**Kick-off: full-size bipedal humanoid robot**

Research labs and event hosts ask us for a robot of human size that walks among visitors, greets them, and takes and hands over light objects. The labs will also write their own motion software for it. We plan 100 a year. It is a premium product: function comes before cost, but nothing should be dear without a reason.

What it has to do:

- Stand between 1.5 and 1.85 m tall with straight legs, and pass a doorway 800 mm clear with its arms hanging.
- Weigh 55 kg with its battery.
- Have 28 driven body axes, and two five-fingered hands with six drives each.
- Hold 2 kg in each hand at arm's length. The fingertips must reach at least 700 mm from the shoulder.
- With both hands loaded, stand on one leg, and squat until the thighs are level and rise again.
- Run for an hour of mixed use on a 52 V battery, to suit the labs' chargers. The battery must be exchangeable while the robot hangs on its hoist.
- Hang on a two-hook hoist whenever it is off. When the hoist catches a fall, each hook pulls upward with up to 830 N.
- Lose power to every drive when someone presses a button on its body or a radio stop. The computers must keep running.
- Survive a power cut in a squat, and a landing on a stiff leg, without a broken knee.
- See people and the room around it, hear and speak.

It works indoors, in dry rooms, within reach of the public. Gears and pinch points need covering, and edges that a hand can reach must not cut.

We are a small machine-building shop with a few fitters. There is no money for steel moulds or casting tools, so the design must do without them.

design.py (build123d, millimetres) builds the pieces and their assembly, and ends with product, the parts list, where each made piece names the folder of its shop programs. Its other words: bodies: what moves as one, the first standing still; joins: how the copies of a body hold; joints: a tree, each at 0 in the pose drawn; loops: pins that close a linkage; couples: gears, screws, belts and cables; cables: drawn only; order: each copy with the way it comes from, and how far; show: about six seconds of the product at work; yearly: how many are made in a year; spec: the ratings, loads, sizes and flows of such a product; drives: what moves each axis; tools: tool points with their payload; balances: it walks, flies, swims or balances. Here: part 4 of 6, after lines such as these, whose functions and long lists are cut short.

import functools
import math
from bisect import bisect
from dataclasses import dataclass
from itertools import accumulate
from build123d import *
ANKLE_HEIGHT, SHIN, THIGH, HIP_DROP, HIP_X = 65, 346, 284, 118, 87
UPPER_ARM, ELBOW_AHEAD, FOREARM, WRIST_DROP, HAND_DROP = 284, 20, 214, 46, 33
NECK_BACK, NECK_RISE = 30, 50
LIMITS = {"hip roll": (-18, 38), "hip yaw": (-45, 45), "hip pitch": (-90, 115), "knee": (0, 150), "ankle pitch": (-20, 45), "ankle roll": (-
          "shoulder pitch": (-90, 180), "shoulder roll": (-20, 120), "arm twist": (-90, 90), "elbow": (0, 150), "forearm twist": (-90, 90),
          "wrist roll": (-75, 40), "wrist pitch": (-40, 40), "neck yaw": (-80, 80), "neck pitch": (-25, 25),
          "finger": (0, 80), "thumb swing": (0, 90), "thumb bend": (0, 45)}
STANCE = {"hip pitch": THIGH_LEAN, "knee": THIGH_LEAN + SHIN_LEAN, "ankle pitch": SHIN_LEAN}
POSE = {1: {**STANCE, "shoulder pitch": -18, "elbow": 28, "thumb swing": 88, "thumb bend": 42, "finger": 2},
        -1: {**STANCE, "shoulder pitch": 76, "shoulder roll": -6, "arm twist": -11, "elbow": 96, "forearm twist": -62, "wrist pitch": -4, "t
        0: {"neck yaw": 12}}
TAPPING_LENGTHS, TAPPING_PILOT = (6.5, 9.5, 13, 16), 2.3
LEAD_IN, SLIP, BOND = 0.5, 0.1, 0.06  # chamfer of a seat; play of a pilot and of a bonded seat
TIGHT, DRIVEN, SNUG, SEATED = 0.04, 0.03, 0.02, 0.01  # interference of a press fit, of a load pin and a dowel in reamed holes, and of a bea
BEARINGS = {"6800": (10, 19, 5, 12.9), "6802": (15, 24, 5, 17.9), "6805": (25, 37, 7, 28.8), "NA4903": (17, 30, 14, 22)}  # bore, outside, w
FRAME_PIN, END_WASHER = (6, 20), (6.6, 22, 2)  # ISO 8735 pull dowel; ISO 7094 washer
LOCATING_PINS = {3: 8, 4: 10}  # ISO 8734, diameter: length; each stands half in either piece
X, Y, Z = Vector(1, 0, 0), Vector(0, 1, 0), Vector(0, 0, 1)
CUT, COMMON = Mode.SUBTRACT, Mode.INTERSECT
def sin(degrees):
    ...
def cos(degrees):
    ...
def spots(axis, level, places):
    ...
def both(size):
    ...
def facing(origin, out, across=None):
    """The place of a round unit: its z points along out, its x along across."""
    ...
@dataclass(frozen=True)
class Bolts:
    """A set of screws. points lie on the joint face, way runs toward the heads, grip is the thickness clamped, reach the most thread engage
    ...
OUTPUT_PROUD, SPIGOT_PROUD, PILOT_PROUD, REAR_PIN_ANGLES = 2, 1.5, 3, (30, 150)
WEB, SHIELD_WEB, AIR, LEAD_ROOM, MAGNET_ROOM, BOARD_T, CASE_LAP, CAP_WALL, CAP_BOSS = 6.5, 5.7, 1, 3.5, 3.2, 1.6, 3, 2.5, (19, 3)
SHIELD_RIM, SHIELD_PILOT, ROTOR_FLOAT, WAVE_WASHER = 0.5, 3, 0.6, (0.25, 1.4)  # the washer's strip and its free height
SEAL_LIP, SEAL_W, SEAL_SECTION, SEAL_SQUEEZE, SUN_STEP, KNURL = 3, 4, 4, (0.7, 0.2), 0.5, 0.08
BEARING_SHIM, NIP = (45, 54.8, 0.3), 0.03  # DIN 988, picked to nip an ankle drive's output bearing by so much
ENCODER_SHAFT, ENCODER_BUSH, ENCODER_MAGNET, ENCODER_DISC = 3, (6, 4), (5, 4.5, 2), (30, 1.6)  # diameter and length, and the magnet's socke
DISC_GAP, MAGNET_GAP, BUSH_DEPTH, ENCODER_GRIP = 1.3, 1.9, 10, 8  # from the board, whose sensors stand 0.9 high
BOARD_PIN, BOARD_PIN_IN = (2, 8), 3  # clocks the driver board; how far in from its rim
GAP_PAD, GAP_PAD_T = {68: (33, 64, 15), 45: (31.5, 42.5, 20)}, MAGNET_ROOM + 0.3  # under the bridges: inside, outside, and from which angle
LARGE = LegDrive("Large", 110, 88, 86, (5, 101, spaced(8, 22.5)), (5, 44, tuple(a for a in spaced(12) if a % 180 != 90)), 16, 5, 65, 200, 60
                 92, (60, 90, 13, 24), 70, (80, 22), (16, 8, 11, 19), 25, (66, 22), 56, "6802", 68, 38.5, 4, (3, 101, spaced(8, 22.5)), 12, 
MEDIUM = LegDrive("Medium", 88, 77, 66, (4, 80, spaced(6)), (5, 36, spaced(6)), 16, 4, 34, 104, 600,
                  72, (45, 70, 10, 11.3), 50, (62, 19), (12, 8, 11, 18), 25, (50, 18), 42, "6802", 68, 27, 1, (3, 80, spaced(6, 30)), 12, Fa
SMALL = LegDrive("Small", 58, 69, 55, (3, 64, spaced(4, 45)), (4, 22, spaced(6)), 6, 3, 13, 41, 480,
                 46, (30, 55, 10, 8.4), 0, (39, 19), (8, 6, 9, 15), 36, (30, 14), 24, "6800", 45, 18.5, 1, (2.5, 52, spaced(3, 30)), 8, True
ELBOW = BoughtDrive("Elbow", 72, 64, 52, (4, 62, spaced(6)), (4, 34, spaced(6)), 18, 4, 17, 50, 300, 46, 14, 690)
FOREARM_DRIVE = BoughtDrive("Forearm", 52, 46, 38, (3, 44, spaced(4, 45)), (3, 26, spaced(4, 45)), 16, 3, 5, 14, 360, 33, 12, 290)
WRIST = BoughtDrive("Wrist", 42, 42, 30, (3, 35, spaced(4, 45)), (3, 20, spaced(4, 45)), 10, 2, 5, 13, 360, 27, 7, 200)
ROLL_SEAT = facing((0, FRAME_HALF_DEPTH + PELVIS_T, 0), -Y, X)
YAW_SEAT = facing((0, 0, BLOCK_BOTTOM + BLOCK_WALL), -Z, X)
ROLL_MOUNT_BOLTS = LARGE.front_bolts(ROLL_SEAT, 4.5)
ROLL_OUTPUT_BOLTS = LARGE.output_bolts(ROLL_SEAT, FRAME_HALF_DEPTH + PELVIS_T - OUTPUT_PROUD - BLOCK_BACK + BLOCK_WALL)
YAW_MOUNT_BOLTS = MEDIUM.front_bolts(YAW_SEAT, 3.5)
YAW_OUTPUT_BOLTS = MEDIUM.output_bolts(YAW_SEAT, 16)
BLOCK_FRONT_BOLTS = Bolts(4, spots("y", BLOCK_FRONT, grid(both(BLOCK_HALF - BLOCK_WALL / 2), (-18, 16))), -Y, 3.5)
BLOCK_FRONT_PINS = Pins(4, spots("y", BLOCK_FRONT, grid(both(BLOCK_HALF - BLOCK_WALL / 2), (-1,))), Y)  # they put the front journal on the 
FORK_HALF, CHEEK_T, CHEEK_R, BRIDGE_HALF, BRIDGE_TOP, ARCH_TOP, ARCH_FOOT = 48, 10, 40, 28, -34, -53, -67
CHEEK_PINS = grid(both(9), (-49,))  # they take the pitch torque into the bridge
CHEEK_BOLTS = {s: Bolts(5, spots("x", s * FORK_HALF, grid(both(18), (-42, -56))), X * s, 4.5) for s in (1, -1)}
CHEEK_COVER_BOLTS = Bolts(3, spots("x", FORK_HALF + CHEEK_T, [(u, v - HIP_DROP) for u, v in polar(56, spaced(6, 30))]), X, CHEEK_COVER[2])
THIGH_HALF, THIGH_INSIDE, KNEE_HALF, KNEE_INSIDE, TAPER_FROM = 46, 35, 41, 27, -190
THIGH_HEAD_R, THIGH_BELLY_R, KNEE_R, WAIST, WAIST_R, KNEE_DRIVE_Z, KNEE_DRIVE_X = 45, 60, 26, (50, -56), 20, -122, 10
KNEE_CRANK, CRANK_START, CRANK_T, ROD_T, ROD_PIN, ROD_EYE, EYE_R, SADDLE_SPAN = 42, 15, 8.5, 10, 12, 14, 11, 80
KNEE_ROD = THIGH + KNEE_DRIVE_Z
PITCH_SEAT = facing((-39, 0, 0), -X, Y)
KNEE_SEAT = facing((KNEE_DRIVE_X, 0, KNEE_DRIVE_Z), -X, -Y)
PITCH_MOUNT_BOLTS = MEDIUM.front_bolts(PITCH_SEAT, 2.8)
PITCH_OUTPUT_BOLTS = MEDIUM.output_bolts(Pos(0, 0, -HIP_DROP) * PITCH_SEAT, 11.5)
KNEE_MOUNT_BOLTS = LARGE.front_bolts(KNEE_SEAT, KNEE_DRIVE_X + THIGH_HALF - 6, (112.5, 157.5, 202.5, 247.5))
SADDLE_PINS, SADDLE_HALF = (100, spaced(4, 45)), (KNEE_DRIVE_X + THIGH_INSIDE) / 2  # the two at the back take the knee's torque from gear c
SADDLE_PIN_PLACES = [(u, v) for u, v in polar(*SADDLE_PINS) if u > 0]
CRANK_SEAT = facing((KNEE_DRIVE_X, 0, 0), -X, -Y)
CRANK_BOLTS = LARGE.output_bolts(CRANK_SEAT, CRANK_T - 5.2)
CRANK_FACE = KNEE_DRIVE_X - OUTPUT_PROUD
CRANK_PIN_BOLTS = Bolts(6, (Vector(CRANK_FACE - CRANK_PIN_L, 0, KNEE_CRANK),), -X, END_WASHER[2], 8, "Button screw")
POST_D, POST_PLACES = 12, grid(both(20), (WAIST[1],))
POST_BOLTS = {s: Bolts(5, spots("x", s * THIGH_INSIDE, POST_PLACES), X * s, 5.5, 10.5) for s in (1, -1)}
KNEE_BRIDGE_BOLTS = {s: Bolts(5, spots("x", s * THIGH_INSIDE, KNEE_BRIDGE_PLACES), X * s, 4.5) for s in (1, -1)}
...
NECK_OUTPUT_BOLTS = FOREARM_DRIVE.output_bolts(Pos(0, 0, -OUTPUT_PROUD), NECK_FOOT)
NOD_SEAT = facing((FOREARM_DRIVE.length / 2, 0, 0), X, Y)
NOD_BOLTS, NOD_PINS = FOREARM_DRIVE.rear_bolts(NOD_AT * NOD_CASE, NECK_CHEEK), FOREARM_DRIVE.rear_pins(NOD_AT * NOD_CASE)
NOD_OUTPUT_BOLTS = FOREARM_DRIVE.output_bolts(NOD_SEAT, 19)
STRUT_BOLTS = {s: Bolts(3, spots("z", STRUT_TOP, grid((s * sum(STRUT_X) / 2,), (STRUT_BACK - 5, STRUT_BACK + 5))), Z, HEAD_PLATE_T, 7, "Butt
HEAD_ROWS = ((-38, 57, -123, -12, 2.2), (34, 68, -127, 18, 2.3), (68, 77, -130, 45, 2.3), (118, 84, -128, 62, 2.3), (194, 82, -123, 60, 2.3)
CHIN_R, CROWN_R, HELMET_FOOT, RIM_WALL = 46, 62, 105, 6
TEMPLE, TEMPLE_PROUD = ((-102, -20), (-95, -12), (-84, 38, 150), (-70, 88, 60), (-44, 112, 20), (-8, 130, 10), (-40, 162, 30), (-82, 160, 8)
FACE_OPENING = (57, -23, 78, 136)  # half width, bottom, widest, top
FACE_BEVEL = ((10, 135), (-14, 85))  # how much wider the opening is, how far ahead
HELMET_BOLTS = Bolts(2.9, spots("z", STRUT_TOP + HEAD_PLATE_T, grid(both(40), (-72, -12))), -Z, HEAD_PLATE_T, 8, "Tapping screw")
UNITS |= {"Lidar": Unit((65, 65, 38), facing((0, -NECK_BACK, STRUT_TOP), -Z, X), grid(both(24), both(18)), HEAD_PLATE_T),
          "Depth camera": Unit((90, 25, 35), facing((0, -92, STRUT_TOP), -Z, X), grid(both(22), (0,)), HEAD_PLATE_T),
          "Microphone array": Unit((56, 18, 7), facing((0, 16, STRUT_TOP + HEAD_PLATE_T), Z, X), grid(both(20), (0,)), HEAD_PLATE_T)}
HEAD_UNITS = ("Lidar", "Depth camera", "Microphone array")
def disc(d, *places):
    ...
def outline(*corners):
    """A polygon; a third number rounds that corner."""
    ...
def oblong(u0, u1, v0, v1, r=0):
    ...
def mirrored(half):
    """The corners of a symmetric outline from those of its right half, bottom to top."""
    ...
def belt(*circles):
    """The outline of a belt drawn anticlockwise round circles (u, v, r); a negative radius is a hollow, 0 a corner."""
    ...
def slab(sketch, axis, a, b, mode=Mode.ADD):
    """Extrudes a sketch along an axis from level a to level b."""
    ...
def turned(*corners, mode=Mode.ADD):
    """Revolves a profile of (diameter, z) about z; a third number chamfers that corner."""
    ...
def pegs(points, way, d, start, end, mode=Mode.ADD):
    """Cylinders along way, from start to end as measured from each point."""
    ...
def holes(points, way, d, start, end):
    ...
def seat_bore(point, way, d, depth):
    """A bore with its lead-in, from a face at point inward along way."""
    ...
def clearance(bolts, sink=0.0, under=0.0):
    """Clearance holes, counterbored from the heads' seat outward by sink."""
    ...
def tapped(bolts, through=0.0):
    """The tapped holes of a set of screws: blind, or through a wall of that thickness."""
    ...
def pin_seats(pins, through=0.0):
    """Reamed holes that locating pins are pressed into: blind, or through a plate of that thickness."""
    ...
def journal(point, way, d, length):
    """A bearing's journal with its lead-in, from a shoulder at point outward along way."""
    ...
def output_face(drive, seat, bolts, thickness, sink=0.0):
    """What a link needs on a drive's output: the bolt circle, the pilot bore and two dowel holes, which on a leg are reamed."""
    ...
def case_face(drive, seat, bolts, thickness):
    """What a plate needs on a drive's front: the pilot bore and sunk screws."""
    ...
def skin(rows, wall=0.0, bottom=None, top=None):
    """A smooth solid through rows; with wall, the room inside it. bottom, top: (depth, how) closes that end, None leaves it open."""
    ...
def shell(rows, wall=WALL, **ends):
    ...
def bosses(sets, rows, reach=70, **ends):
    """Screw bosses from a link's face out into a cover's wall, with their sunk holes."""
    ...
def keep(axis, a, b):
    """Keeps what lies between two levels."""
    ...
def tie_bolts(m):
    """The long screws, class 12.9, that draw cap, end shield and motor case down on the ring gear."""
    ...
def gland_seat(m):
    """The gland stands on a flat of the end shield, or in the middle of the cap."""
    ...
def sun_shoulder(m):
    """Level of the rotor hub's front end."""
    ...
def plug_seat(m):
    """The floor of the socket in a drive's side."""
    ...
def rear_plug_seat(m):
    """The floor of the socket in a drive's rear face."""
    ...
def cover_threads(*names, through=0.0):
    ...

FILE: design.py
def make_left_upper_arm():
    """A channel, open toward the body, that ends in the ring for the elbow drive."""
    (wide, slim), floor, centre, foot = UPPER_DEPTHS, UPPER_HALF - 4, (-ELBOW_AHEAD, -UPPER_ARM), -238
    side = lambda wall, top, r: outline(*mirrored([(slim - wall, foot - 3 * wall), (slim - wall, -192, 40), (wide - wall, -160, 40), (wide - wall, top, r)]))
    with BuildPart() as p:
        slab(side(0, UPPER_TOP, 0), "x", -UPPER_HALF, UPPER_HALF)
        slab(side(UPPER_WALL, UPPER_TOP - UPPER_FLANGE, 6), "x", -UPPER_HALF, floor, CUT)
        slab(belt((*centre, ELBOW.d / 2 + 1), (slim, -270, 0), (slim, foot + 1, 0), (-slim, foot + 1, 0), (-slim - 10, -236, -10)), "x", UPPER_HALF, UPPER_PAD)
        slab(oblong(-slim, slim, foot - 9, foot + 22), "x", floor, UPPER_HALF + 3)
        output_face(ELBOW, TWIST_SEAT, UPPER_BOLTS, UPPER_FLANGE)
        case_face(ELBOW, ELBOW_AT * ELBOW_SEAT, ELBOW_BOLTS, UPPER_PAD - UPPER_HALF)
        cover_threads("Upper arm front cover")
        cover_threads("Upper arm back cover", "Front elbow shroud", "Back elbow shroud", through=UPPER_WALL)
    return p.part


def make_left_elbow_bracket():
    """From the elbow output down to the shelf for the forearm's twist drive."""
    (inner, outer), (bottom, top), axis, half = ELBOW_CHEEK, ELBOW_SHELF, ELBOW_AHEAD, ELBOW_SHELF_HALF
    with BuildPart() as p:
        slab(belt((0, 0, 24), (-6, top, 0), (-6, bottom, 0), (26, bottom, 0), (26, top, 0)), "x", inner, half)
        slab(outline((half, -6), (half, 26), (29, 26, 9.5), (29, axis + 27, 11), (-29, axis + 27, 19), (-29, 18, 9.5), (-half, 18), (-half, 2), (-22, -6, 10)), "z", bottom, top)
        slab(disc(44), "x", ELBOW_OUTPUT_BOLTS.points[0].X, outer)
        output_face(ELBOW, ELBOW_SEAT, ELBOW_OUTPUT_BOLTS, outer - ELBOW_OUTPUT_BOLTS.points[0].X, 5)
        clearance(FOREARM_BOLTS)
        pin_seats(FOREARM_PINS, top - bottom)
        holes([(0, axis, bottom)], Z, PLUG_WAY, 0, top - bottom)
        cover_threads("Elbow front cover", "Elbow back cover")
    return p.part

def make_forearm():
    """From the twist output to the cheek that holds the wrist's roll output; the hand's converter sits on its back."""
    front, half, under = -WRIST_OUT - FOREARM_PLATE, FOREARM_HALF, FOREARM_TOP - FOREARM_FLANGE
    with BuildPart() as p:
        slab(outline((-half - 4, FOREARM_TOP), (-half - 4, FOREARM_SEAM + 2, 8), (front, FOREARM_SEAM - 10, 8), (front, -FOREARM - 20), (-WRIST_OUT, -FOREARM - 20), (-WRIST_OUT, -FOREARM + 32, 12), (FOREARM_BACK, -FOREARM + 44, 12), (FOREARM_BACK, under, 5.5), (half, under), (half, FOREARM_TOP)), "x", -half, half)
        slab(belt((0, -FOREARM, 17), (half, under - 10, 0), (half, FOREARM_TOP, 0), (-half, FOREARM_TOP, 0), (-half, under - 10, 0)), "y", front, half, COMMON)
        output_face(FOREARM_DRIVE, FOREARM_SEAT, FOREARM_OUTPUT_BOLTS, FOREARM_FLANGE)
        output_face(WRIST, Pos(0, 0, -FOREARM) * WRIST_ROLL_SEAT, WRIST_ROLL_OUTPUT_BOLTS, FOREARM_PLATE, FOREARM_PLATE)
        clearance(UNITS["Hand converter"].bolts)
        cover_threads("Forearm front cover", "Forearm back cover")
    return p.part


def make_left_wrist_block():
    """Two crossed cups, one for each wrist drive. Each cup's floor is flat under all four screw heads."""
    back = WRIST_FACE + WRIST_FLOOR
    with BuildPart() as p:
        slab(outline((-back, -WRIST_DROP - WRIST_R), (WRIST_FACE, -WRIST_DROP - WRIST_R), (WRIST_FACE, -WRIST_R, 6), (WRIST_R, -WRIST_R + 8, 6), (WRIST_R, WRIST_R, WRIST_R), (-WRIST_R, WRIST_R, WRIST_R),
                     (-WRIST_R, -10, 20), (-back, -18, 20)), "y", -WRIST_R, back)
        slab(outline((WRIST_R, -WRIST_DROP - WRIST_R, WRIST_R), (WRIST_R, -26, 20), (back, -18, 20), (back, WRIST_R), (-WRIST_FACE, WRIST_R), (-WRIST_FACE, -WRIST_R + 2, 6), (-WRIST_R, -WRIST_R - 6, 6),
                     (-WRIST_R, -WRIST_DROP - WRIST_R, WRIST_R)), "x", -back, WRIST_R, COMMON)
        seat_bore((0, -WRIST_FACE, 0), Y, WRIST.d + SLIP, WRIST.length)
        seat_bore((WRIST_FACE, 0, -WRIST_DROP), -X, WRIST.d + SLIP, WRIST.length)
        for bolts, centre in ((WRIST_ROLL_BOLTS, (0, WRIST_FACE, 0)), (WRIST_PITCH_BOLTS, (-WRIST_FACE, 0, -WRIST_DROP))):
            clearance(bolts)
            holes([centre], bolts.way, 24, 0, WRIST_FLOOR)
    return p.part


def make_hand_bracket():
    """From the wrist's pitch output to the hand flange: four M3 on a 36 circle."""
    outer, r, half = WRIST_OUT + HAND_CHEEK, HAND_ROOT_D / 2, HAND_CHEEK_HALF
    with BuildPart() as p:
        slab(belt((0, 0, half), (-half, -HAND_DROP, 0), (half, -HAND_DROP, 0)), "x", WRIST_OUT, outer)
        slab(belt((0, 0, r), (outer, -half, 0), (outer, half, 0)), "z", -HAND_DROP, HAND_FLANGE - HAND_DROP)
        output_face(WRIST, WRIST_PITCH_SEAT, WRIST_PITCH_OUTPUT_BOLTS, HAND_CHEEK, HAND_CHEEK)
        clearance(HAND_BOLTS, HAND_FLANGE)
        holes([(0, 0, -HAND_DROP)], Z, 10, 0, HAND_FLANGE)
        for bolts in WRIST_CAP_BOLTS:
            tapped(bolts)
    return p.part


# ================================================================ arm covers
SHOULDER_ENDS, ELBOW_ENDS, FOREARM_ENDS = dict(top=(45, "y")), dict(top=(38, "x")), dict(bottom=(28, "y"))


def make_shoulder_cover():
    """A hood with a round boss in front, through which the arm is screwed on."""
    with BuildPart() as p:
        add(skin(SHOULDER_ROWS, **SHOULDER_ENDS))
        with Locations(facing((0, -30, 0), -Y)):
            Cone(SHOULDER_CAP_D / 2 + 5, SHOULDER_CAP_D / 2 + 2.5, -30 - SHOULDER_CAP_FACE, align=(Align.CENTER, Align.CENTER, Align.MIN))
        add(skin(SHOULDER_ROWS, WALL, **SHOULDER_ENDS), mode=CUT)
        holes([(0, SHOULDER_CAP_FACE, 0)], Y, SHOULDER_CAP_D + 0.6, 0, 1.6)
        holes([(0, SHOULDER_CAP_FACE, 0)], Y, SHOULDER_CAP_D - 10, 0, 20)
        keep("y", -90, SHOULDER_SPLIT)
        bosses(COVER_BOLTS["Shoulder cover"], SHOULDER_ROWS, **SHOULDER_ENDS)
    return p.part


def make_shoulder_cap():
    """The slightly domed disc on the front of the shoulder."""
    with BuildPart() as p:
        with BuildSketch(Plane.XZ):
            with BuildLine():
                Polyline((0, 3.6), (0, 0), (SHOULDER_CAP_D / 2, 0), (SHOULDER_CAP_D / 2, 1.8))
                TangentArc((0, 3.6), (SHOULDER_CAP_D / 2, 1.8), tangent=(1, 0))
            make_face()
        revolve(axis=Axis.Z)
    return p.part


def make_shoulder_back_cover():
    with BuildPart() as p:
        half_cover("Shoulder back cover", SHOULDER_ROWS, SHOULDER_SPLIT + SEAM / 2, **SHOULDER_ENDS)
        keep("z", -100, LINK_FOOT[1])
    return p.part


def half_cover(name, rows, split, **ends):
    """The front or back half of a sleeve, with its bosses."""
    shell(rows, **ends)
    keep("y", *((-90, split - SEAM / 2) if "ront" in name else (split + SEAM / 2, 90)))
    bosses(COVER_BOLTS[name], rows, **ends)


def make_upper_arm_front_cover():
    with BuildPart() as p:
        half_cover("Upper arm front cover", UPPER_ROWS, UPPER_SPLIT)
    return p.part


def make_upper_arm_back_cover():
    with BuildPart() as p:
        half_cover("Upper arm back cover", UPPER_ROWS, UPPER_SPLIT)
    return p.part


def make_front_elbow_shroud():
    with BuildPart() as p:
        half_cover("Front elbow shroud", SHROUD_ROWS, 3)
    return p.part


def make_back_elbow_shroud():
    with BuildPart() as p:
        half_cover("Back elbow shroud", SHROUD_ROWS, 3)
    return p.part


def hollow_but(rows, solid, **ends):
    """Hollows a cover, and leaves it full where a solid lies."""
    add(skin(rows, **ends))
    add(skin(rows, WALL, **ends) - solid, mode=CUT)


def make_elbow_front_cover():
    """The two round cheeks with room for the drum and the upper arm between them, and the scooped front of the forearm."""
    (_, foot), *_, (_, lip) = ELBOW_SCOOP
    with BuildPart() as floor:
        slab(outline((-60, foot - WALL), *((y + WALL, z - WALL * (z < lip)) for y, z in ELBOW_SCOOP), (-60, lip)), "x", *both(60))
    with BuildPart() as p:
        hollow_but(ELBOW_ROWS, floor.part, **ELBOW_ENDS)
        keep("y", -90, ELBOW_SPLIT - SEAM / 2)
        bosses(COVER_BOLTS["Elbow front cover"], ELBOW_ROWS, **ELBOW_ENDS)
        slab(outline((-60, 60), (-60, foot), *ELBOW_SCOOP, (70, lip + 5), (70, 60)), "x", *both(UPPER_PAD + 1.5), CUT)
    return p.part


def elbow_arch(grow):
    """The opening round the drum, from behind."""
    (half, crown, r), side = ELBOW_ARCH, UPPER_PAD + 1.5 + grow / 2
    return outline(*mirrored([(half + grow / 2, crown - grow, r), (side, -11 - grow / 2, 30), (side, 60)]))


def make_elbow_back_cover():
    """Its arch is bevelled in toward the drum."""
    deep, rim = ELBOW_BEVEL
    with BuildPart() as lip:
        slab(oblong(*both(60), ELBOW_SHELF[1] + 1, 0), "y", deep - WALL, 90)
    with BuildPart() as p:
        hollow_but(ELBOW_ROWS, lip.part, **ELBOW_ENDS)
        keep("y", ELBOW_SPLIT + SEAM / 2, 90)
        bosses(COVER_BOLTS["Elbow back cover"], ELBOW_ROWS, **ELBOW_ENDS)
        slab(elbow_arch(0), "y", 0, deep, CUT)
        loft([elbow_arch(y - deep).faces()[0].moved(Plane.XZ.offset(-y).location) for y in (deep, rim)], ruled=True, mode=CUT)
    return p.part


def wrist_opening():
    slab(oblong(-WRIST_OUT - 2, WRIST_FACE + WRIST_FLOOR + 5, -FOREARM - 60, -FOREARM + 38, 7), "x", -60, 60, CUT)


def make_forearm_front_cover():
    """Ends in the round cap over the wrist's roll axis."""
    with BuildPart() as p:
        half_cover("Forearm front cover", FOREARM_ROWS, FOREARM_SPLIT, **FOREARM_ENDS)
        wrist_opening()
        pegs([(0, -39.5, -FOREARM)], Y, 50, 0, 2.7)
    return p.part


def make_forearm_back_cover():
    with BuildPart() as p:
        half_cover("Forearm back cover", FOREARM_ROWS, FOREARM_SPLIT, **FOREARM_ENDS)
        wrist_opening()
    return p.part


def make_wrist_cap():
    """White cap on the back of the wrist; its two wings reach round the hand's socket."""
    face, r, half = WRIST_OUT + HAND_CHEEK, HAND_ROOT_D / 2 + SEAM / 2, HAND_CHEEK_HALF
    with BuildPart() as cap:
        slab(belt((0, 4, 21), (0, -28, 23)), "x", face - 4, face + 7)
        fillet(cap.faces().sort_by(Axis.X)[-1].edges(), 6)
    with BuildPart() as p:
        slab(belt((0, 0, r + WALL), (face, -22, 0), (face, 22, 0)), "z", -60, 0)
        slab(outline(*WRIST_WING), "y", *both(40), COMMON)
        add(cap.part)
        slab(belt((0, 4, 18.5), (-18.5, -16, 0), (-half, -18, 0), (-half, -HAND_DROP - 1, 0), (half, -HAND_DROP - 1, 0), (half, -18, 0), (18.5, -16, 0)), "x", 0, face, CUT)
        slab(belt((0, 0, r), (face, -half - SEAM / 2, 0), (face, half + SEAM / 2, 0)), "z", -60, HAND_FLANGE + SEAM / 2 - HAND_DROP, CUT)
        for bolts in WRIST_CAP_BOLTS:
            clearance(bolts, 10)
    return p.part


# ================================================================ hand
def finger_ears(joint, toward, arm, reach):
    """Two ears that stand out to a joint from the body that lies toward; they carry the joint's stub pins, and the link's pin between them."""
    (r, half), root = FINGER_EAR, joint + toward * (KNUCKLE_R + 2)
    for s in (1, -1):
        slab(belt((joint.X, joint.Z, r), (root.X, root.Z, r - 2)), "y", joint.Y + s * (FINGER_LINK[1] + SLIP), joint.Y + s * half)
        pegs([joint], Y * s, FINGER_PIN, half, reach)
    pegs([joint + arm], Y, LINK_PIN, *both(half))


def make_left_palm():
    """Wrist socket and ribbed palm, with six screw actuators inside."""
    body, (plug, _, thread, level) = skin(PALM_ROWS, bottom=(9, "x")).rotate(Axis.Z, -90), HAND_PLUG
    with BuildPart() as p:
        add(body)
        for z in PALM_RIBS:
            add(body.moved(Pos(-0.8, 0, 0)) & Solid.make_box(42, 64, 3, Plane((-30, -32, z))))
        turned((0, 0), (HAND_ROOT_D, 0, 0.6), (HAND_ROOT_D, -9), (HAND_ROOT_D - 2, -9), (HAND_ROOT_D - 2, -11), (HAND_ROOT_D, -11), (HAND_ROOT_D, -HAND_ROOT_H), (0, -HAND_ROOT_H))
        for y, z in KNUCKLES.values():
            slab(outline((KNUCKLE_X + KNUCKLE_R + 1, -150), (KNUCKLE_X + KNUCKLE_R + 1, z + KNUCKLE_R + 1, KNUCKLE_R + 1), (-20, z + KNUCKLE_R + 1), (-20, -150)), "y", y - FINGER_W / 2 - 0.3, y + FINGER_W / 2 + 0.3, CUT)
            finger_ears(Vector(KNUCKLE_X, y, z), Z, LINK_ARM, FINGER_W / 2 + 0.3)
        x, y, z = THUMB_AXIS
        slab(oblong(x - 50, x + THUMB_R + 1, y - 50, y + THUMB_R + 1, THUMB_R + 1), "z", z - THUMB_R - 0.3, z + THUMB_R + 0.3, CUT)
        holes(spots("z", 0, HAND_HOLES), -Z, 3, 0, 7.5)
        holes([(0, 0, 0)], -Z, 10, 0, 8)
        holes([(1 - HAND_ROOT_D / 2, 0, level)], -X, plug + 0.4, 0, 3)
        holes([(1 - HAND_ROOT_D / 2, 0, level)], X, plug - 2, 0, thread + 0.5)
    return p.part


def make_hand_plug():
    """Screws into the palm's M8 socket, whose face is z = 0."""
    d, high, thread, _ = HAND_PLUG
    with BuildPart() as p:
        turned((0, -thread), (d - 2, -thread), (d - 2, 0), (d, 0), (d, 6, 0.4), (d - 1.5, 6), (d - 1.5, high, 1.5), (0, high))
    return p.part


def make_finger():
    """The first segment, down from the knuckle at its origin: forked at both ends, and hollow for the link."""
    fork, (x, _, z) = FINGER_EAR[1] + SLIP, MIDDLE_JOINT
    with BuildPart() as p:
        slab(belt((0, 0, KNUCKLE_R), (x, z, 7)), "y", -FINGER_W / 2, FINGER_W / 2)
        fillet(p.edges().filter_by(Plane.XZ), 3.5)
        for low, high in ((-KNUCKLE_R - 1, KNUCKLE_R), (z - KNUCKLE_R, z + KNUCKLE_R)):
            slab(oblong(-10, 10, low, high), "y", -fork, fork, CUT)
        slab(oblong(-5.5, 5.5, z, 0), "y", *both(FINGER_LINK[1] + 2 * SLIP), CUT)
        holes([(0, 0, 0), MIDDLE_JOINT], Y, FINGER_PIN + SLIP, *both(FINGER_W))
    return p.part


def make_finger_tip():
    """The second segment with its soft tip, down from the middle joint at its origin."""
    rows, kink = ((-42, 5.5, -5.5, 5.5, 2.2), (-24, 6.5, -6.5, 6.5, 2.4), (-8.5, 6.8, -6.8, 6.8, 2.8)), Rot(0, TIP_KINK, 0)
    with BuildPart() as p:
        add(skin(rows, bottom=(8, "dome")).moved(kink))
        finger_ears(Vector(0, 0, 0), -Plane(kink).z_dir, TIP_ARM, FINGER_W / 2)
    return p.part


def make_finger_link():
    """Crosses the first segment from the palm's back to the tip's inside, so that the tip curls as far as the finger bends."""
    r, half = FINGER_LINK
    with BuildPart() as p:
        slab(belt((0, 0, r), (0, -FINGER_LINK_L, r)) - disc(LINK_PIN + SLIP, (0, 0), (0, -FINGER_LINK_L)), "y", -half, half)
    return p.part


def make_thumb_base():
    """Swings about z; its arm, in a folded sleeve, points along -y and is hollowed at its end for the thumb."""
    with BuildPart() as p:
        slab(belt((0, 0, THUMB_R), (-THUMB_R, -THUMB_ARM + 1, 0), (THUMB_R, -THUMB_ARM + 1, 0)), "z", -THUMB_R, THUMB_R)
        fillet(p.edges().filter_by(Plane.XY).filter_by(lambda e: e.center().Y > 2 - THUMB_ARM), 8)
        for y in THUMB_FOLDS:
            slab(oblong(*both(2 * THUMB_R), *both(2 * THUMB_R)) - oblong(*both(THUMB_R - 1), *both(THUMB_R - 1), 7), "y", y - 1.5, y, CUT)
        holes([(0, -THUMB_ARM, 0)], X, 2 * THUMB_R + 0.6, -20, 20)
        slab(oblong(-THUMB_ARM, THUMB_R - 1 - THUMB_ARM, -THUMB_R, 0), "x", -THUMB_R, THUMB_R, CUT)
    return p.part


def make_thumb():
    """Hangs down from its joint at the origin."""
    rows = ((-76, 7, 1, 13, 2.2), (-56, 9.5, -9, 9, 2.3), (-30, 12, -12, 12, 2.4), (-2, 13, -14, 14, 2.5))
    with BuildPart() as p:
        pegs([(0, 0, 0)], X, 2 * THUMB_R, -THUMB_R, THUMB_R)
        fillet(p.edges().filter_by(GeomType.CIRCLE), 8)
        add(skin(rows, bottom=(12, "dome")))
    return p.part


# ================================================================ neck and head
def make_neck_bracket():
    """Turns on the yaw drive and holds the pitch drive; its stub carries the right strut."""
    inner, (bore, _, width, ring) = -FOREARM_DRIVE.length / 2, BEARINGS["6802"]
    outer, centre = inner - NECK_CHEEK, (NECK_BACK, NECK_RISE)
    with BuildPart() as p:
        slab(belt((*centre, FOREARM_DRIVE.d / 2), (-20, NECK_FOOT, 0), (-20, 0, 0), (20, 0, 0)), "x", outer, inner)
        slab(belt((0, 0, 20), (outer, 20, 0), (outer, -20, 0)), "z", 0, NECK_FOOT)
        slab(disc(ring - 0.4, centre), "x", -STRUT_X[0] - 1, outer)
        journal((-STRUT_X[0] - 1, *centre), -X, bore + SEATED, width)
        holes([(inner, *centre)], -X, 10, 0, 40)
        output_face(FOREARM_DRIVE, Pos(0, 0, -OUTPUT_PROUD), NECK_OUTPUT_BOLTS, NECK_FOOT)
        clearance(NOD_BOLTS)
        pin_seats(NOD_PINS, NECK_CHEEK)
    return p.part


def strut_blank(side):
    slab(belt((0, 0, 22), (STRUT_BACK + STRUT_HALF, STRUT_TOP, 0), (STRUT_BACK - STRUT_HALF, STRUT_TOP, 0), (STRUT_BACK - STRUT_HALF - 20, 44, -20)), "x", side * STRUT_X[0], side * STRUT_X[1])
    slab(oblong(STRUT_BACK - 6, STRUT_BACK + 6, 44, STRUT_TOP - 18, 6), "x", side * STRUT_X[0], side * (STRUT_X[1] - 4), CUT)
    tapped(STRUT_BOLTS[side])


def make_drive_strut():
    """Left strut of the head, on the pitch output."""
    face = NOD_OUTPUT_BOLTS.points[0].X
    with BuildPart() as p:
        strut_blank(1)
        slab(disc(36), "x", face, STRUT_X[0])
        output_face(FOREARM_DRIVE, NOD_SEAT, NOD_OUTPUT_BOLTS, STRUT_X[1] - face, STRUT_X[1])
    return p.part


def make_bearing_strut():
    """Right strut of the head."""
    _, outside, width, ring = BEARINGS["6802"]
    with BuildPart() as p:
        strut_blank(-1)
        slab(disc(40), "x", -STRUT_X[1] - 6, -STRUT_X[1])
        seat_bore((-STRUT_X[0], 0, 0), -X, outside - SEATED, width + 1)
        holes([(-STRUT_X[0], 0, 0)], -X, ring + 2.1, 0, 12)
        holes([(-STRUT_X[0], 0, 0)], -X, 10, 0, 30)
    return p.part


def make_head_plate():
    """Lidar and camera hang under it, the helmet stands on it"""
    with BuildPart() as p:
        slab(outline(*mirrored([(34, -100, 6), (STRUT_X[1], -76, 10), (STRUT_X[1], STRUT_BACK + STRUT_HALF + 1, 4), (28, 30, 6)])), "z", STRUT_TOP, STRUT_TOP + HEAD_PLATE_T)
        for s in (1, -1):
            slab(oblong(s * 35, s * 50, -60, -22, 5), "z", STRUT_TOP, STRUT_TOP + HEAD_PLATE_T, CUT)
        for bolts in (*STRUT_BOLTS.values(), HELMET_BOLTS, *(UNITS[n].bolts for n in HEAD_UNITS)):
            clearance(bolts)
    return p.part


HEAD_ENDS = dict(bottom=(CHIN_R, "y"), top=(CROWN_R, "dome"))


def face_view(grow):
    """The egg-shaped opening of the face."""
    half, bottom, widest, top = FACE_OPENING
    with BuildSketch() as s:
        with BuildLine():
            Spline((0, bottom - grow), (0.62 * half + 0.8 * grow, bottom + 22 - 0.6 * grow), (half + grow, widest), (0.76 * half + 0.7 * grow, top - 14 + 0.7 * grow), (0, top + grow), tangents=((1, 0), (-1, 0)))
            mirror(about=Plane.YZ)
        make_face()
    return s.sketch


def head_shell(wall):
    """The head's skin with its raised side panels."""
    add(skin(HEAD_ROWS, -TEMPLE_PROUD, **HEAD_ENDS))
    slab(outline(*TEMPLE), "x", *both(100), COMMON)
    add(skin(HEAD_ROWS, **HEAD_ENDS))
    add(skin(HEAD_ROWS, wall, **HEAD_ENDS), mode=CUT)


def make_helmet():
    with BuildPart() as p:
        head_shell(WALL)
        keep("z", HELMET_FOOT, 300)
        slab(face_view(8), "y", -200, -NECK_BACK - 10, CUT)
        for q in HELMET_BOLTS.points:
            add(Solid.make_cylinder(4.5, 60, Plane(q)) & skin(HEAD_ROWS, WALL / 2, **HEAD_ENDS))
        holes(HELMET_BOLTS.points, Z, TAPPING_PILOT, 0, 10)
    return p.part


def make_face_rim():
    """The oval band from brow to chin; one looks right through it."""
    with BuildPart() as p:
        head_shell(RIM_WALL)
        slab(face_view(8) + oblong(-100, 100, -60, HELMET_FOOT), "y", -200, 0, COMMON)
        slab(outline((-200, -60), (-98, -60), (-92, -20, 60), (-64, 40, 150), (-44, HELMET_FOOT), (-44, 200), (-200, 200)), "x", -100, 100, COMMON)
        loft([face_view(grow).faces()[0].moved(Plane.XZ.offset(ahead).location) for grow, ahead in FACE_BEVEL], ruled=True, mode=CUT)
    return p.part


# ================================================================ placing: bodies, joints, copies and the order of assembly
COPIES, BODIES, JOINS, JOINTS, LOOPS, COUPLES, DRIVES, TOOLS, CABLES, ORDER, SCREWS = {}, {"torso": []}, [], [], [], [], [], [], [], [], {}
SIDES, LEG_DRIVES = {1: "Left", -1: "Right"}, []


def numbers(v):
    return [round(c, 4) for c in v]


@dataclass
class Link:
    """A body in the pose. frame is where the left-hand link would stand; side -1 mirrors it."""
    body: str
    frame: Location
    side: int = 1

    def flip(self, v):
        return Vector(self.side * v.X, v.Y, v.Z)

    def point(self, p):
        return numbers(self.flip((self.frame * Pos(Vector(p))).position))

    def way(self, v):
        return numbers(self.flip((Rot(*self.frame.orientation) * Pos(Vector(v).normalized())).position))

    def at(self, local):
        return Link(self.body, self.frame * local, self.side)

    def place(self, local, plane):
        """On the right side a shared piece is turned over; plane is the axis across which it is symmetric."""
        p = Plane(self.frame * local)
        x, z = (self.flip(v) * (self.side if plane == axis else 1) for v, axis in ((p.x_dir, "x"), (p.z_dir, "z")))
        return Plane(self.flip(p.origin), x_dir=x, z_dir=z).location

    def named(self, words):
        return f"{SIDES[self.side].lower()} {words}"

    def hinge(self, joint, body, at, axis, angle=0.0, limits=None, kind="hinge"):
        """The next link, turned by angle about a joint on this one."""
        JOINTS.append({"name": joint, "type": kind, "on": self.body, "moves": body, "at": self.point(at), "axis": [self.side * c for c in self.way(axis)],
                       **({"range": [n - angle for n in limits]} if limits else {})})
        BODIES.setdefault(body, [])
        return Link(body, self.frame * Pos(Vector(at)) * Location((0, 0, 0), tuple(axis), angle), self.side)

    def axis(self, name, body, at, axis):
        return self.hinge(self.named(name), self.named(body), at, axis, POSE[self.side].get(name, 0), LIMITS[name])


def copy(piece, link, local=Location(), plane="x"):
    COPIES.setdefault(piece, []).append(link.place(local, plane))
    BODIES[link.body].append(name := f"{piece}-{len(COPIES[piece])}")
    return name


def put(steps, names, link=None, way=None, travel=100):
    steps.append({"put": names, **({"from": link.way(way), "travel": travel} if steps and way else {})})


def fit(steps, piece, link, way=None, travel=100, local=Location(), plane="x", join=None):
    """Places one copy and lists its step; join is (other copy, kind)."""
    put(steps, [name := copy(piece, link, local, plane)], link, way, travel)
    if join:
        JOINS.append([name, *join])
    return name


def screw(steps, link, *sets):
    for bolts in sets:
        SCREWS[bolts.name] = (bolts.kind, bolts.d, bolts.length)
        put(steps, [copy(bolts.name, link, facing(q + bolts.way * bolts.grip, bolts.way)) for q in bolts.points], link, bolts.way, bolts.length + 40)


def group(name, steps):
    ORDER.append({"group": name, "steps": steps})
    return ["@" + name]


def grommet(steps, link, hole, at, out, wall):
    fit(steps, f"Grommet {hole}", link, out, 15, facing(at, out), join=(wall, "press"))


def cable_clamp(steps, link, clamp):
    fit(steps, f"Cable clamp {clamp.d}", link, Plane(clamp.seat).z_dir, 20, clamp.seat, "y")
    screw(steps, link, clamp.bolts)


def frame_pins(steps, link, points, out, seat):
    """Dowels, driven in from out until half of each is past its point."""
    for q in points:
        fit(steps, "Frame pin", link, out, 30, facing(q + out * FRAME_PIN[1] / 2, -out), join=(seat, "press"))


def locating_pins(steps, link, pins, seat):
    """The round pin places the piece; the diamond pin, with its lands square to the line between them, only clocks it."""
    for kind, q in zip(("Locating", "Diamond"), pins.points):
        place = facing(q - pins.way * LOCATING_PINS[pins.d] / 2, pins.way, pins.points[1] - pins.points[0])
        fit(steps, f"{kind} pin {pins.d}", link, -pins.way, 15, place, join=(seat, "press"))


def handed(piece, link):
    return f"{SIDES[link.side]} {piece}"


def bearing(steps, number, housing, shaft, local, way, seats):
    """Both rings in one step, each on its body; seats: the copies that they are pressed into and onto."""
    shaft = Link(shaft.body, housing.frame, housing.side)
    rings = [copy(f"Bearing {number} outer ring", housing, local), copy(f"Bearing {number} inner ring", shaft, local)]
    put(steps, rings, housing, way, 60)
    JOINS.extend([ring, seat, "press"] for ring, seat in zip(rings, seats) if seat)
    return rings


def drive_entry(joint, m, by, peak=None, **more):
    DRIVES.append({"joint": joint, "by": by, "rated": m.rated, "peak": peak or m.peak, "speed": m.speed, "brake": False, **more})


def leg_drive(m, case, output, follows, sense=1):
    """Builds one leg drive aside. case and output are links whose frames lie on its mounting face. Gives the group, and stator and rotor."""
    z, size, width = m.levels, m.name, BEARINGS[m.bearing][2]
    lift = lambda level: Pos(0, 0, level)
    rotor = case.hinge(follows + " rotor", follows + " rotor", (0, 0, z["stator"]), Z * sense)
    rotor.frame = case.frame

    def output_bearing(steps):
        rings = [copy(f"{size} output bearing outer ring", case, lift(z["seat"])), copy(f"{size} output bearing inner ring", output, lift(z["seat"]))]
        put(steps, rings, case, Z, 30)
        JOINS.extend([[rings[0], gear_case, "press"], [rings[1], carrier, "press"]])

    front, gear, motor, end = [], [], [], []
    gear_case = fit(front, f"{size} gear case", case)
    put(gear, [carrier := copy(f"{size} planet carrier", output), copy(f"{size} ring gear", case)])
    shaft = fit(gear, f"{size} encoder shaft", output, -Z, 30, join=(carrier, "press"))
    if m.seal:
        output_bearing(gear)
        fit(gear, f"{size} output ring", output, Z, 30, join=(carrier, "press"))
        fit(front, f"{size} lip seal", case, Z, 20, lift(SPIGOT_PROUD - SEAL_W - 0.3), join=(gear_case, "press"))
    put(front, group(follows + " gear set", gear), case, -Z, 60)
    if not m.seal:
        output_bearing(front)

    # The rotor is pressed together on the bench, with its sun, and then only slides into the case.
    motor_case = fit(front, f"{size} motor case", case, -Z, 80)
    stator = fit(front, f"{size} stator", case, -Z, 60, lift(z["stator"]), join=(motor_case, "glue"))
    fit(front, f"Wave washer {m.bearing}", case, -Z, 60, lift(sun_shoulder(m) + ROTOR_FLOAT) * Rot(180, 0, 0))
    hub = fit(motor, f"{size} rotor hub", rotor)
    magnets = fit(motor, f"{size} rotor magnets", rotor, -Z, 40, lift(z["shield"] + LEAD_ROOM), join=(hub, "glue"))
    bearing(motor, m.bearing, case, rotor, lift(sun_shoulder(m) - width), Z, (None, hub))
    rear = bearing(motor, m.bearing, case, rotor, lift(z["shield"] + ROTOR_FLOAT - width), -Z, (None, hub))
    sun = fit(motor, f"{size} sun gear", rotor, Z, 30, join=(hub, "press"))
    fit(motor, "Encoder bush", rotor, -Z, 20, lift(z["board"] + DISC_GAP + BUSH_DEPTH - ENCODER_BUSH[1]), join=(hub, "press"))
    put(front, group(follows + " rotor", motor), case, -Z, 80)
    shield = fit(end, f"{size} end shield", case, join=(rear[0], "glue"))
    fit(end, f"Lead bush {m.board}", case, Z, 20, Pos(0, m.lead_hole, z["shield"]) * Rot(0, 0, 180 * (m is LARGE)), join=(shield, "glue"))
    put(front, group(follows + " end shield", end), case, -Z, 30)
    fit(front, f"Encoder ring {m.bearing}", rotor, -Z, 20, lift(z["board"] + DISC_GAP), join=(hub, "glue"))
    fit(front, "Encoder magnet", output, -Z, 20, lift(z["board"] + MAGNET_GAP), join=(shaft, "glue"))
    fit(front, "Board pin", case, -Z, 20, Pos(case.side * (BOARD_PIN_IN - m.board / 2), 0, z["cap"]), join=(shield, "press"))
    for side in (Rot(0, 180, 0), lift(-GAP_PAD_T)):
        fit(front, f"Gap pad {m.board}", case, -Z, 20, lift(z["shield"] - SHIELD_WEB) * side, join=(shield, "glue"))
    if m.side_gland:
        fit(front, f"Cable gland M{m.gland}", case, Y, 20, gland_seat(m))
    fit(front, "Ankle driver board" if m is SMALL else "Leg driver board", case, -Z, 20, lift(z["board"]) * Rot(0, 180, 0))
    fit(front, f"{size} drive cap", case, -Z, 20)
    screw(front, case, tie_bolts(m))
    if not m.side_gland:
        fit(front, f"Cable gland M{m.gland}", case, -Z, 20, gland_seat(m))
    LEG_DRIVES.append((m, case))
    COUPLES.append({"follows": rotor.body, "drive": follows, "ratio": m.ratio, "between": [sun, carrier], "unit": True})
    return group(follows + " drive", front), [stator, magnets]


def bought_drive(steps, m, joint, case, output, way, peak=None, side_plug=False, rear_plug=True):
    """case and output are links whose frames lie on the drive's mounting face; way is along its own axis."""
    parts, unit = [copy(f"{m.name} drive case", case), copy(f"{m.name} drive output", output)], []
    put(unit, parts)
    if side_plug:
        fit(unit, "Side plug", case, Y, 12, plug_seat(m), "y", (parts[0], "press"))
    if rear_plug:
        fit(unit, "Rear plug", case, -Z, 12, rear_plug_seat(m), join=(parts[0], "press"))
    put(steps, group(joint + " drive", unit), case, way, m.length + 40)
    drive_entry(joint, m, parts, peak)


def crank_angle(reach, length):
    """The angle at which a crank's pin lies a rod's length from the rod's other end."""
    low, high = -60.0, 60.0
    for _ in range(50):
        middle = (low + high) / 2
        low, high = (middle, high) if reach(middle) < length else (low, middle)
    return low

# ---------------------------------------------------------------- one leg
def build_leg(torso):
    name, side = torso.named, torso.side
    pelvis = torso.at(Pos(HIP_X, 0, 0))
    hip = pelvis.axis("hip roll", "hip block", (0, 0, 0), -Y)
    fork = hip.axis("hip yaw", "hip fork", (0, 0, 0), Z)
    thigh = fork.axis("hip pitch", "thigh", (0, 0, -HIP_DROP), -X)
    shin = thigh.axis("knee", "shin", (0, 0, -THIGH), X)
    cross = shin.axis("ankle pitch", "ankle cross", (0, 0, -SHIN), -X)
    foot = cross.axis("ankle roll", "foot", (0, 0, 0), Y)
    swing = CRANK_START + STANCE["knee"]
    crank = thigh.hinge(name("knee crank"), name("knee crank"), (0, 0, KNEE_DRIVE_Z), X, swing)
    rod = crank.hinge(name("knee rod"), name("knee rod"), (0, 0, KNEE_CRANK), X, -swing)
    lever = Vector(0, -KNEE_CRANK * sin(CRANK_START), KNEE_CRANK * cos(CRANK_START))
    LOOPS.append({"between": [rod.body, shin.body], "at": shin.point(lever), "axis": shin.way(X)})

    # Foot, with its bracket and shaft.
    feet = []
    bracket = fit(feet, "Ankle bracket", foot)
    fit(feet, "Foot shaft", foot, X, 60, facing((0, *FOOT_SHAFT_AT), X, Y), join=(bracket, "press"))
    for s in (1, -1):
        fit(feet, "Roll bush", foot, Y * s, 20, facing((0, s * CROSS_HALF, 0), Y * s), join=(bracket, "press"))
        fit(feet, "Roll washer", foot, Y * -s, 10, facing((0, s * CROSS_HALF, 0), Y * -s), join=(bracket, "glue"))
    plate = fit(feet, "Foot", foot, -Z, 30)
    screw(feet, foot, FOOT_BOLTS)
    fit(feet, "Sole", foot, -Z, 20, Pos(0, 0, -ANKLE_HEIGHT), join=(plate, "glue"))
    spider = fit(feet, "Ankle cross", cross, Z, 40)
    for s in (1, -1):
        fit(feet, "Roll pin", cross, Y * s, 40, facing((0, s * (CROSS_HALF + POST_T), 0), Y * -s), join=(spider, "press"))

    # Shin, with both ankle drives, cranks and rods.
    lower, pins = [], {}
    bone = fit(lower, "Shin", shin)
    for s in (1, -1):
        fit(lower, "Pitch bush", shin, X * s, 20, facing((s * ANKLE_FORK[0], 0, -SHIN), X * s), join=(bone, "press"))
        pins[s] = fit(lower, "Knee pin", shin, X * s, 40, facing((0, 0, 0), X * s), join=(bone, "press"))
        fit(lower, "Thrust washer", shin, X * s, 30, facing((s * SHIN_HEAD_HALF, 0, 0), X * s))
    fit(lower, "Stop sleeve", shin, -Z, 60, facing(ANKLE_STOP_AT - X * STOP_SLEEVE[1] / 2, X))
    fit(lower, "Ankle pin", shin, X, 60, facing(ANKLE_STOP_AT - X * 20, X), join=(bone, "press"))
    put(lower, group(name("foot"), feet), shin, -Z, 60)
    fit(lower, "Ankle pin", cross, X, 60, facing((-20, 0, 0), X), join=(spider, "press"))
    cranks = []
    for k, (which, s) in enumerate((("inner", -1), ("outer", 1))):
        seat, ball = ANKLE_SEATS[k], Vector(ANKLE_CRANK, 0, ANKLE_CRANK_PAD + BALL_SEAT[1] + BALL_W / 2)
        on_output = facing(Y * -OUTPUT_PROUD, -Y, X * s)
        low_ball = Vector(s * (FOOT_SHAFT_HALF + BALL_W / 2), *FOOT_SHAFT_AT)
        target = (foot.frame * Pos(low_ball)).position
        reach = lambda a: ((shin.frame * Pos(seat.position) * Rot(0, -s * a, 0) * on_output * Pos(ball)).position - target).length
        arm = shin.hinge(name(f"{which} ankle crank"), name(f"{which} ankle crank"), seat.position, Y * -s, crank_angle(reach, ANKLE_RODS[k])).at(on_output)
        unit, motor = leg_drive(SMALL, shin.at(seat), arm.at(Pos(0, 0, -OUTPUT_PROUD)), arm.body, s)
        fit(lower, "Bearing shim", shin, Y, 70, seat * Pos(0, 0, OUTPUT_PROUD - NIP))
        put(lower, unit, shin, Y, 90)
        screw(lower, shin, ANKLE_MOUNT_BOLTS[k])
        fit(lower, "Ankle crank", arm, Z, 30, plane="y")
        screw(lower, arm, ANKLE_CRANK_BOLTS)
        fit(lower, "Ball seat", arm, Z, 20, Pos(ANKLE_CRANK, 0, ANKLE_CRANK_PAD))
        axes = (name("ankle pitch"), name("ankle roll"))
        # The figures are one motor's at its crank; both together give 90 N m in pitch and 72 in roll. A rod's force is held to 1.3 kN
        drive_entry(axes[k], SMALL, motor, **{"with": axes[1 - k]})
        cranks.append((arm, ball, low_ball, target, s, which, ANKLE_RODS[k]))
    for arm, ball, low_ball, target, s, which, length in cranks:
        top = (arm.frame * Pos(ball)).position
        up, eye = (top - target).normalized(), Plane(arm.frame).z_dir
        arm.hinge(name(f"{which} ankle rod"), name(f"{which} ankle rod"), ball, Plane(arm.frame).to_local_coords(top + up) - ball, kind="ball")
        link = Link(name(f"{which} ankle rod"), facing(top, up, eye.cross(up)), side)
        LOOPS.append({"type": "ball", "between": [link.body, foot.body], "at": foot.point(low_ball)})
        parts = []
        fit(parts, "Long ankle rod" if length == max(ANKLE_RODS) else "Short ankle rod", link)
        ends = ((Location(), arm, Pos(ball), Z), (Pos(0, 0, -length) * Rot(180, 0, 90), foot, facing(low_ball, X * s), -Z))
        for end, owner, seat, way in ends:
            fit(parts, "Jam nut", link, way, 20, end * Pos(0, 0, -ROD_END_FREE))
        for end, owner, seat, way in ends:
            put(parts, [copy("Rod end", link, end), copy("Rod end ball", owner, seat)], link, way, 50)
        put(lower, group(link.body, parts), shin, (s, -1, 0), 50)
        # Class 12.9, tightened to 13 kN: a ball's collar then neither slips nor lifts under the rod's force.
        screw(lower, arm, Bolts(6, (Vector(ANKLE_CRANK, 0, ANKLE_CRANK_PAD),), Z, BALL_SEAT[1] + BALL_W, 10))
        screw(lower, foot, Bolts(6, (low_ball - X * s * BALL_W / 2,), X * s, BALL_W, 8))
    parts, upper_eye = [], CRANK_FACE - CRANK_T - 0.5 - ROD_T
    blade = fit(parts, "Knee rod", rod, plane="y")
    for x, z in ((upper_eye, 0), (-ROD_T / 2, -KNEE_ROD)):
        fit(parts, "Rod bush", rod, X, 30, facing((x, 0, z), X), join=(blade, "press"))
    put(lower, group(rod.body, parts), rod, Z, 80)
    fit(lower, "Lever pin", shin, X, 60, facing(lever - X * LEVER_HALF, X), join=(bone, "press"))

    # Thigh: built on its outer plate, and closed by the inner one.
    leg, plates = [], {}
    for s, piece in ((1, "outer thigh plate"), (-1, "inner thigh plate")):
        parts = []
        plate = fit(parts, handed(piece, thigh), thigh)
        bearing(parts, KNEE_BEARING, thigh, shin, facing((s * KNEE_INSIDE, 0, -THIGH), X * s), X * s, (plate, pins[s]))
        for stop in (Rot(FOLD_STOP, 0, 0), Rot(STRAIGHT_STOP, 0, 0) * Rot(0, 0, 180)):
            pad = Pos(s * (KNEE_INSIDE + THIGH_INSIDE) / 2, 0, -THIGH) * stop * Pos(0, SHIN_BACK + KNEE_PAD[2], sum(KNEE_PAD[:2]) / 2)
            fit(parts, "Knee stop pad", thigh, -Plane(pad).y_dir, 20, pad, join=(plate, "glue"))
        if s > 0:
            trunnion = fit(parts, "Hip trunnion", thigh, X, 30, facing((THIGH_HALF, 0, 0), X), join=(plate, "press"))
            grommet(parts, thigh, 14, (THIGH_HALF, 0, WAIST[1]), X, plate)
        else:
            cable_clamp(parts, thigh, THIGH_CLAMP)
        plates[s] = group(name(piece), parts)
    put(leg, plates[1])
    put(leg, [copy("Thigh post", thigh, facing((0, *place), X)) for place in POST_PLACES], thigh, -X, 40)
    fit(leg, "Knee bridge", thigh, -X, 40)
    screw(leg, thigh, POST_BOLTS[1], KNEE_BRIDGE_BOLTS[1])
    unit, motor = leg_drive(MEDIUM, thigh.at(PITCH_SEAT), fork.at(Pos(0, 0, -HIP_DROP) * PITCH_SEAT), name("hip pitch"), -1)
    drive_entry(name("hip pitch"), MEDIUM, motor)
    put(leg, unit, thigh, -X, 60)
    fit(leg, "Hip drum cover", thigh, Z, 30, join=(f"Medium motor case-{len(COPIES['Medium motor case'])}", "glue"))
    parts = []
    unit, motor = leg_drive(LARGE, thigh.at(KNEE_SEAT), crank.at(CRANK_SEAT), crank.body, -1)
    drive_entry(name("knee"), LARGE, motor)  # the rod's force is held to 7 kN: the peak from 28 to 122 degrees, 76 N m at the limits
    put(parts, unit)
    fit(parts, "Knee crank", crank, -X, 30, plane="y")
    screw(parts, crank, CRANK_BOLTS)
    put(leg, group(name("knee drive with crank"), parts), thigh, X, 120)
    put(leg, group(name("lower leg"), lower), thigh, -X, 120)
    fit(leg, "End washer", crank, -X, 20, facing(CRANK_PIN_BOLTS.points[0], -X))
    screw(leg, crank, CRANK_PIN_BOLTS)
    parts, middle = [], thigh.at(Pos(KNEE_DRIVE_X - SADDLE_HALF, 0, KNEE_DRIVE_Z))
    saddle = fit(parts, "Knee drive saddle", middle)
    for s in (1, -1):
        frame_pins(parts, middle, spots("x", s * SADDLE_HALF, SADDLE_PIN_PLACES), X * s, saddle)
    put(leg, group(name("knee drive saddle"), parts), thigh, -X, 70)
    put(leg, plates[-1], thigh, -X, 40)
    screw(leg, thigh, PITCH_MOUNT_BOLTS, KNEE_MOUNT_BOLTS, POST_BOLTS[-1], KNEE_BRIDGE_BOLTS[-1])
    for s in (1, -1):
        fit(leg, "End washer", shin, X * s, 20, facing(KNEE_PIN_BOLTS[s].points[0], X * s))
        screw(leg, shin, KNEE_PIN_BOLTS[s])
    fit(leg, handed("thigh guard", thigh), thigh, -Y, 60)
    screw(leg, thigh, *GUARD_BOLTS.values())
    fit(leg, "Drive cheek", fork, -X, 30, plane="y")
    screw(leg, fork, PITCH_OUTPUT_BOLTS)
    parts = []
    cheek = fit(parts, "Bearing cheek", fork, plane="y")
    bearing(parts, "6805", fork, thigh, facing((FORK_HALF + 1, 0, -HIP_DROP), X), -X, (cheek, trunnion))
    put(leg, group(name("bearing cheek"), parts), fork, X, 40)
    fit(leg, "Cheek cover", fork, X, 30, plane="y")
    screw(leg, fork, CHEEK_COVER_BOLTS)

    # Hip: roll drive, block, yaw drive and bridge; then the leg is hung in.
    whole = []
    unit, motor = leg_drive(LARGE, pelvis.at(ROLL_SEAT), hip.at(ROLL_SEAT), name("hip roll"))
    drive_entry(name("hip roll"), LARGE, motor, 180)
    put(whole, unit)
    fit(whole, "Roll mount", pelvis, -Y, 30)
    screw(whole, pelvis, ROLL_MOUNT_BOLTS)
    block = fit(whole, "Hip block", hip, -Y, 40)
    screw(whole, hip, ROLL_OUTPUT_BOLTS)
    unit, motor = leg_drive(MEDIUM, hip.at(YAW_SEAT), fork.at(YAW_SEAT), name("hip yaw"), -1)
    drive_entry(name("hip yaw"), MEDIUM, motor, 100)
    put(whole, unit, hip, Z, 170)
    screw(whole, hip, YAW_MOUNT_BOLTS)
    locating_pins(whole, hip, BLOCK_FRONT_PINS, block)
    fit(whole, "Hip front", hip, -Y, 30)
    screw(whole, hip, BLOCK_FRONT_BOLTS)
    bridge = fit(whole, "Hip bridge", fork, -Z, 40)
    screw(whole, fork, YAW_OUTPUT_BOLTS)
    put(whole, group(name("leg"), leg), fork, -Z, 60)
    for s, bolts in CHEEK_BOLTS.items():
        frame_pins(whole, fork, spots("x", s * FORK_HALF, CHEEK_PINS), X * s, bridge)
        screw(whole, fork, bolts)
    return group(name("hip and leg"), whole), dict(pelvis=pelvis, hip=hip, fork=fork, thigh=thigh, shin=shin)


# ---------------------------------------------------------------- one arm
def build_hand(steps, hand):
    """The bought hand goes in as one unit."""
    name, pose = hand.named, POSE[hand.side]
    parts = [palm := copy(handed("palm", hand), hand)]
    for finger, (y, z) in KNUCKLES.items():
        digit = hand.hinge(name(f"{finger} finger"), name(f"{finger} finger"), (KNUCKLE_X, y, z), Y, pose["finger"], LIMITS["finger"])
        parts.append(copy("Finger", digit, plane="y"))
        DRIVES.append({"joint": digit.body, "by": [palm, parts[-1]], **FINGER_DRIVE})
        run = lambda curl: (Rot(0, pose["finger"], 0) * Pos(MIDDLE_JOINT) * Rot(0, curl, 0) * Pos(TIP_ARM)).position - LINK_ARM
        curl = crank_angle(lambda a: -run(a).length, -FINGER_LINK_L)
        tip = digit.hinge(digit.body + " tip", digit.body + " tip", MIDDLE_JOINT, Y, curl)
        link = hand.hinge(digit.body + " link", digit.body + " link", Vector(KNUCKLE_X, y, z) + LINK_ARM, Y, math.degrees(math.atan2(-run(curl).X, -run(curl).Z)))
        LOOPS.append({"between": [link.body, tip.body], "at": tip.point(TIP_ARM), "axis": tip.way(Y)})
        parts += [copy("Finger tip", tip, plane="y"), copy("Finger link", link, plane="y")]
    base = hand.axis("thumb swing", "thumb base", THUMB_AXIS, -Z)
    thumb = base.at(Pos(0, -THUMB_ARM, 0) * Rot(-THUMB_OUT, 0, 0)).axis("thumb bend", "thumb", (0, 0, 0), X)
    parts += [copy("Thumb base", base), copy("Thumb", thumb)]
    DRIVES.extend([{"joint": name("thumb swing"), "by": [palm, parts[-2]], **FINGER_DRIVE}, {"joint": name("thumb bend"), "by": parts[-2:], **FINGER_DRIVE}])
    TOOLS.append({"on": palm, "at": hand.point((-25, 0, -90)), "payload_kg": PAYLOAD})
    put(steps, parts, hand, -Z, 30)
    fit(steps, "Hand plug", hand, -X, 20, HAND_PLUG_SEAT)
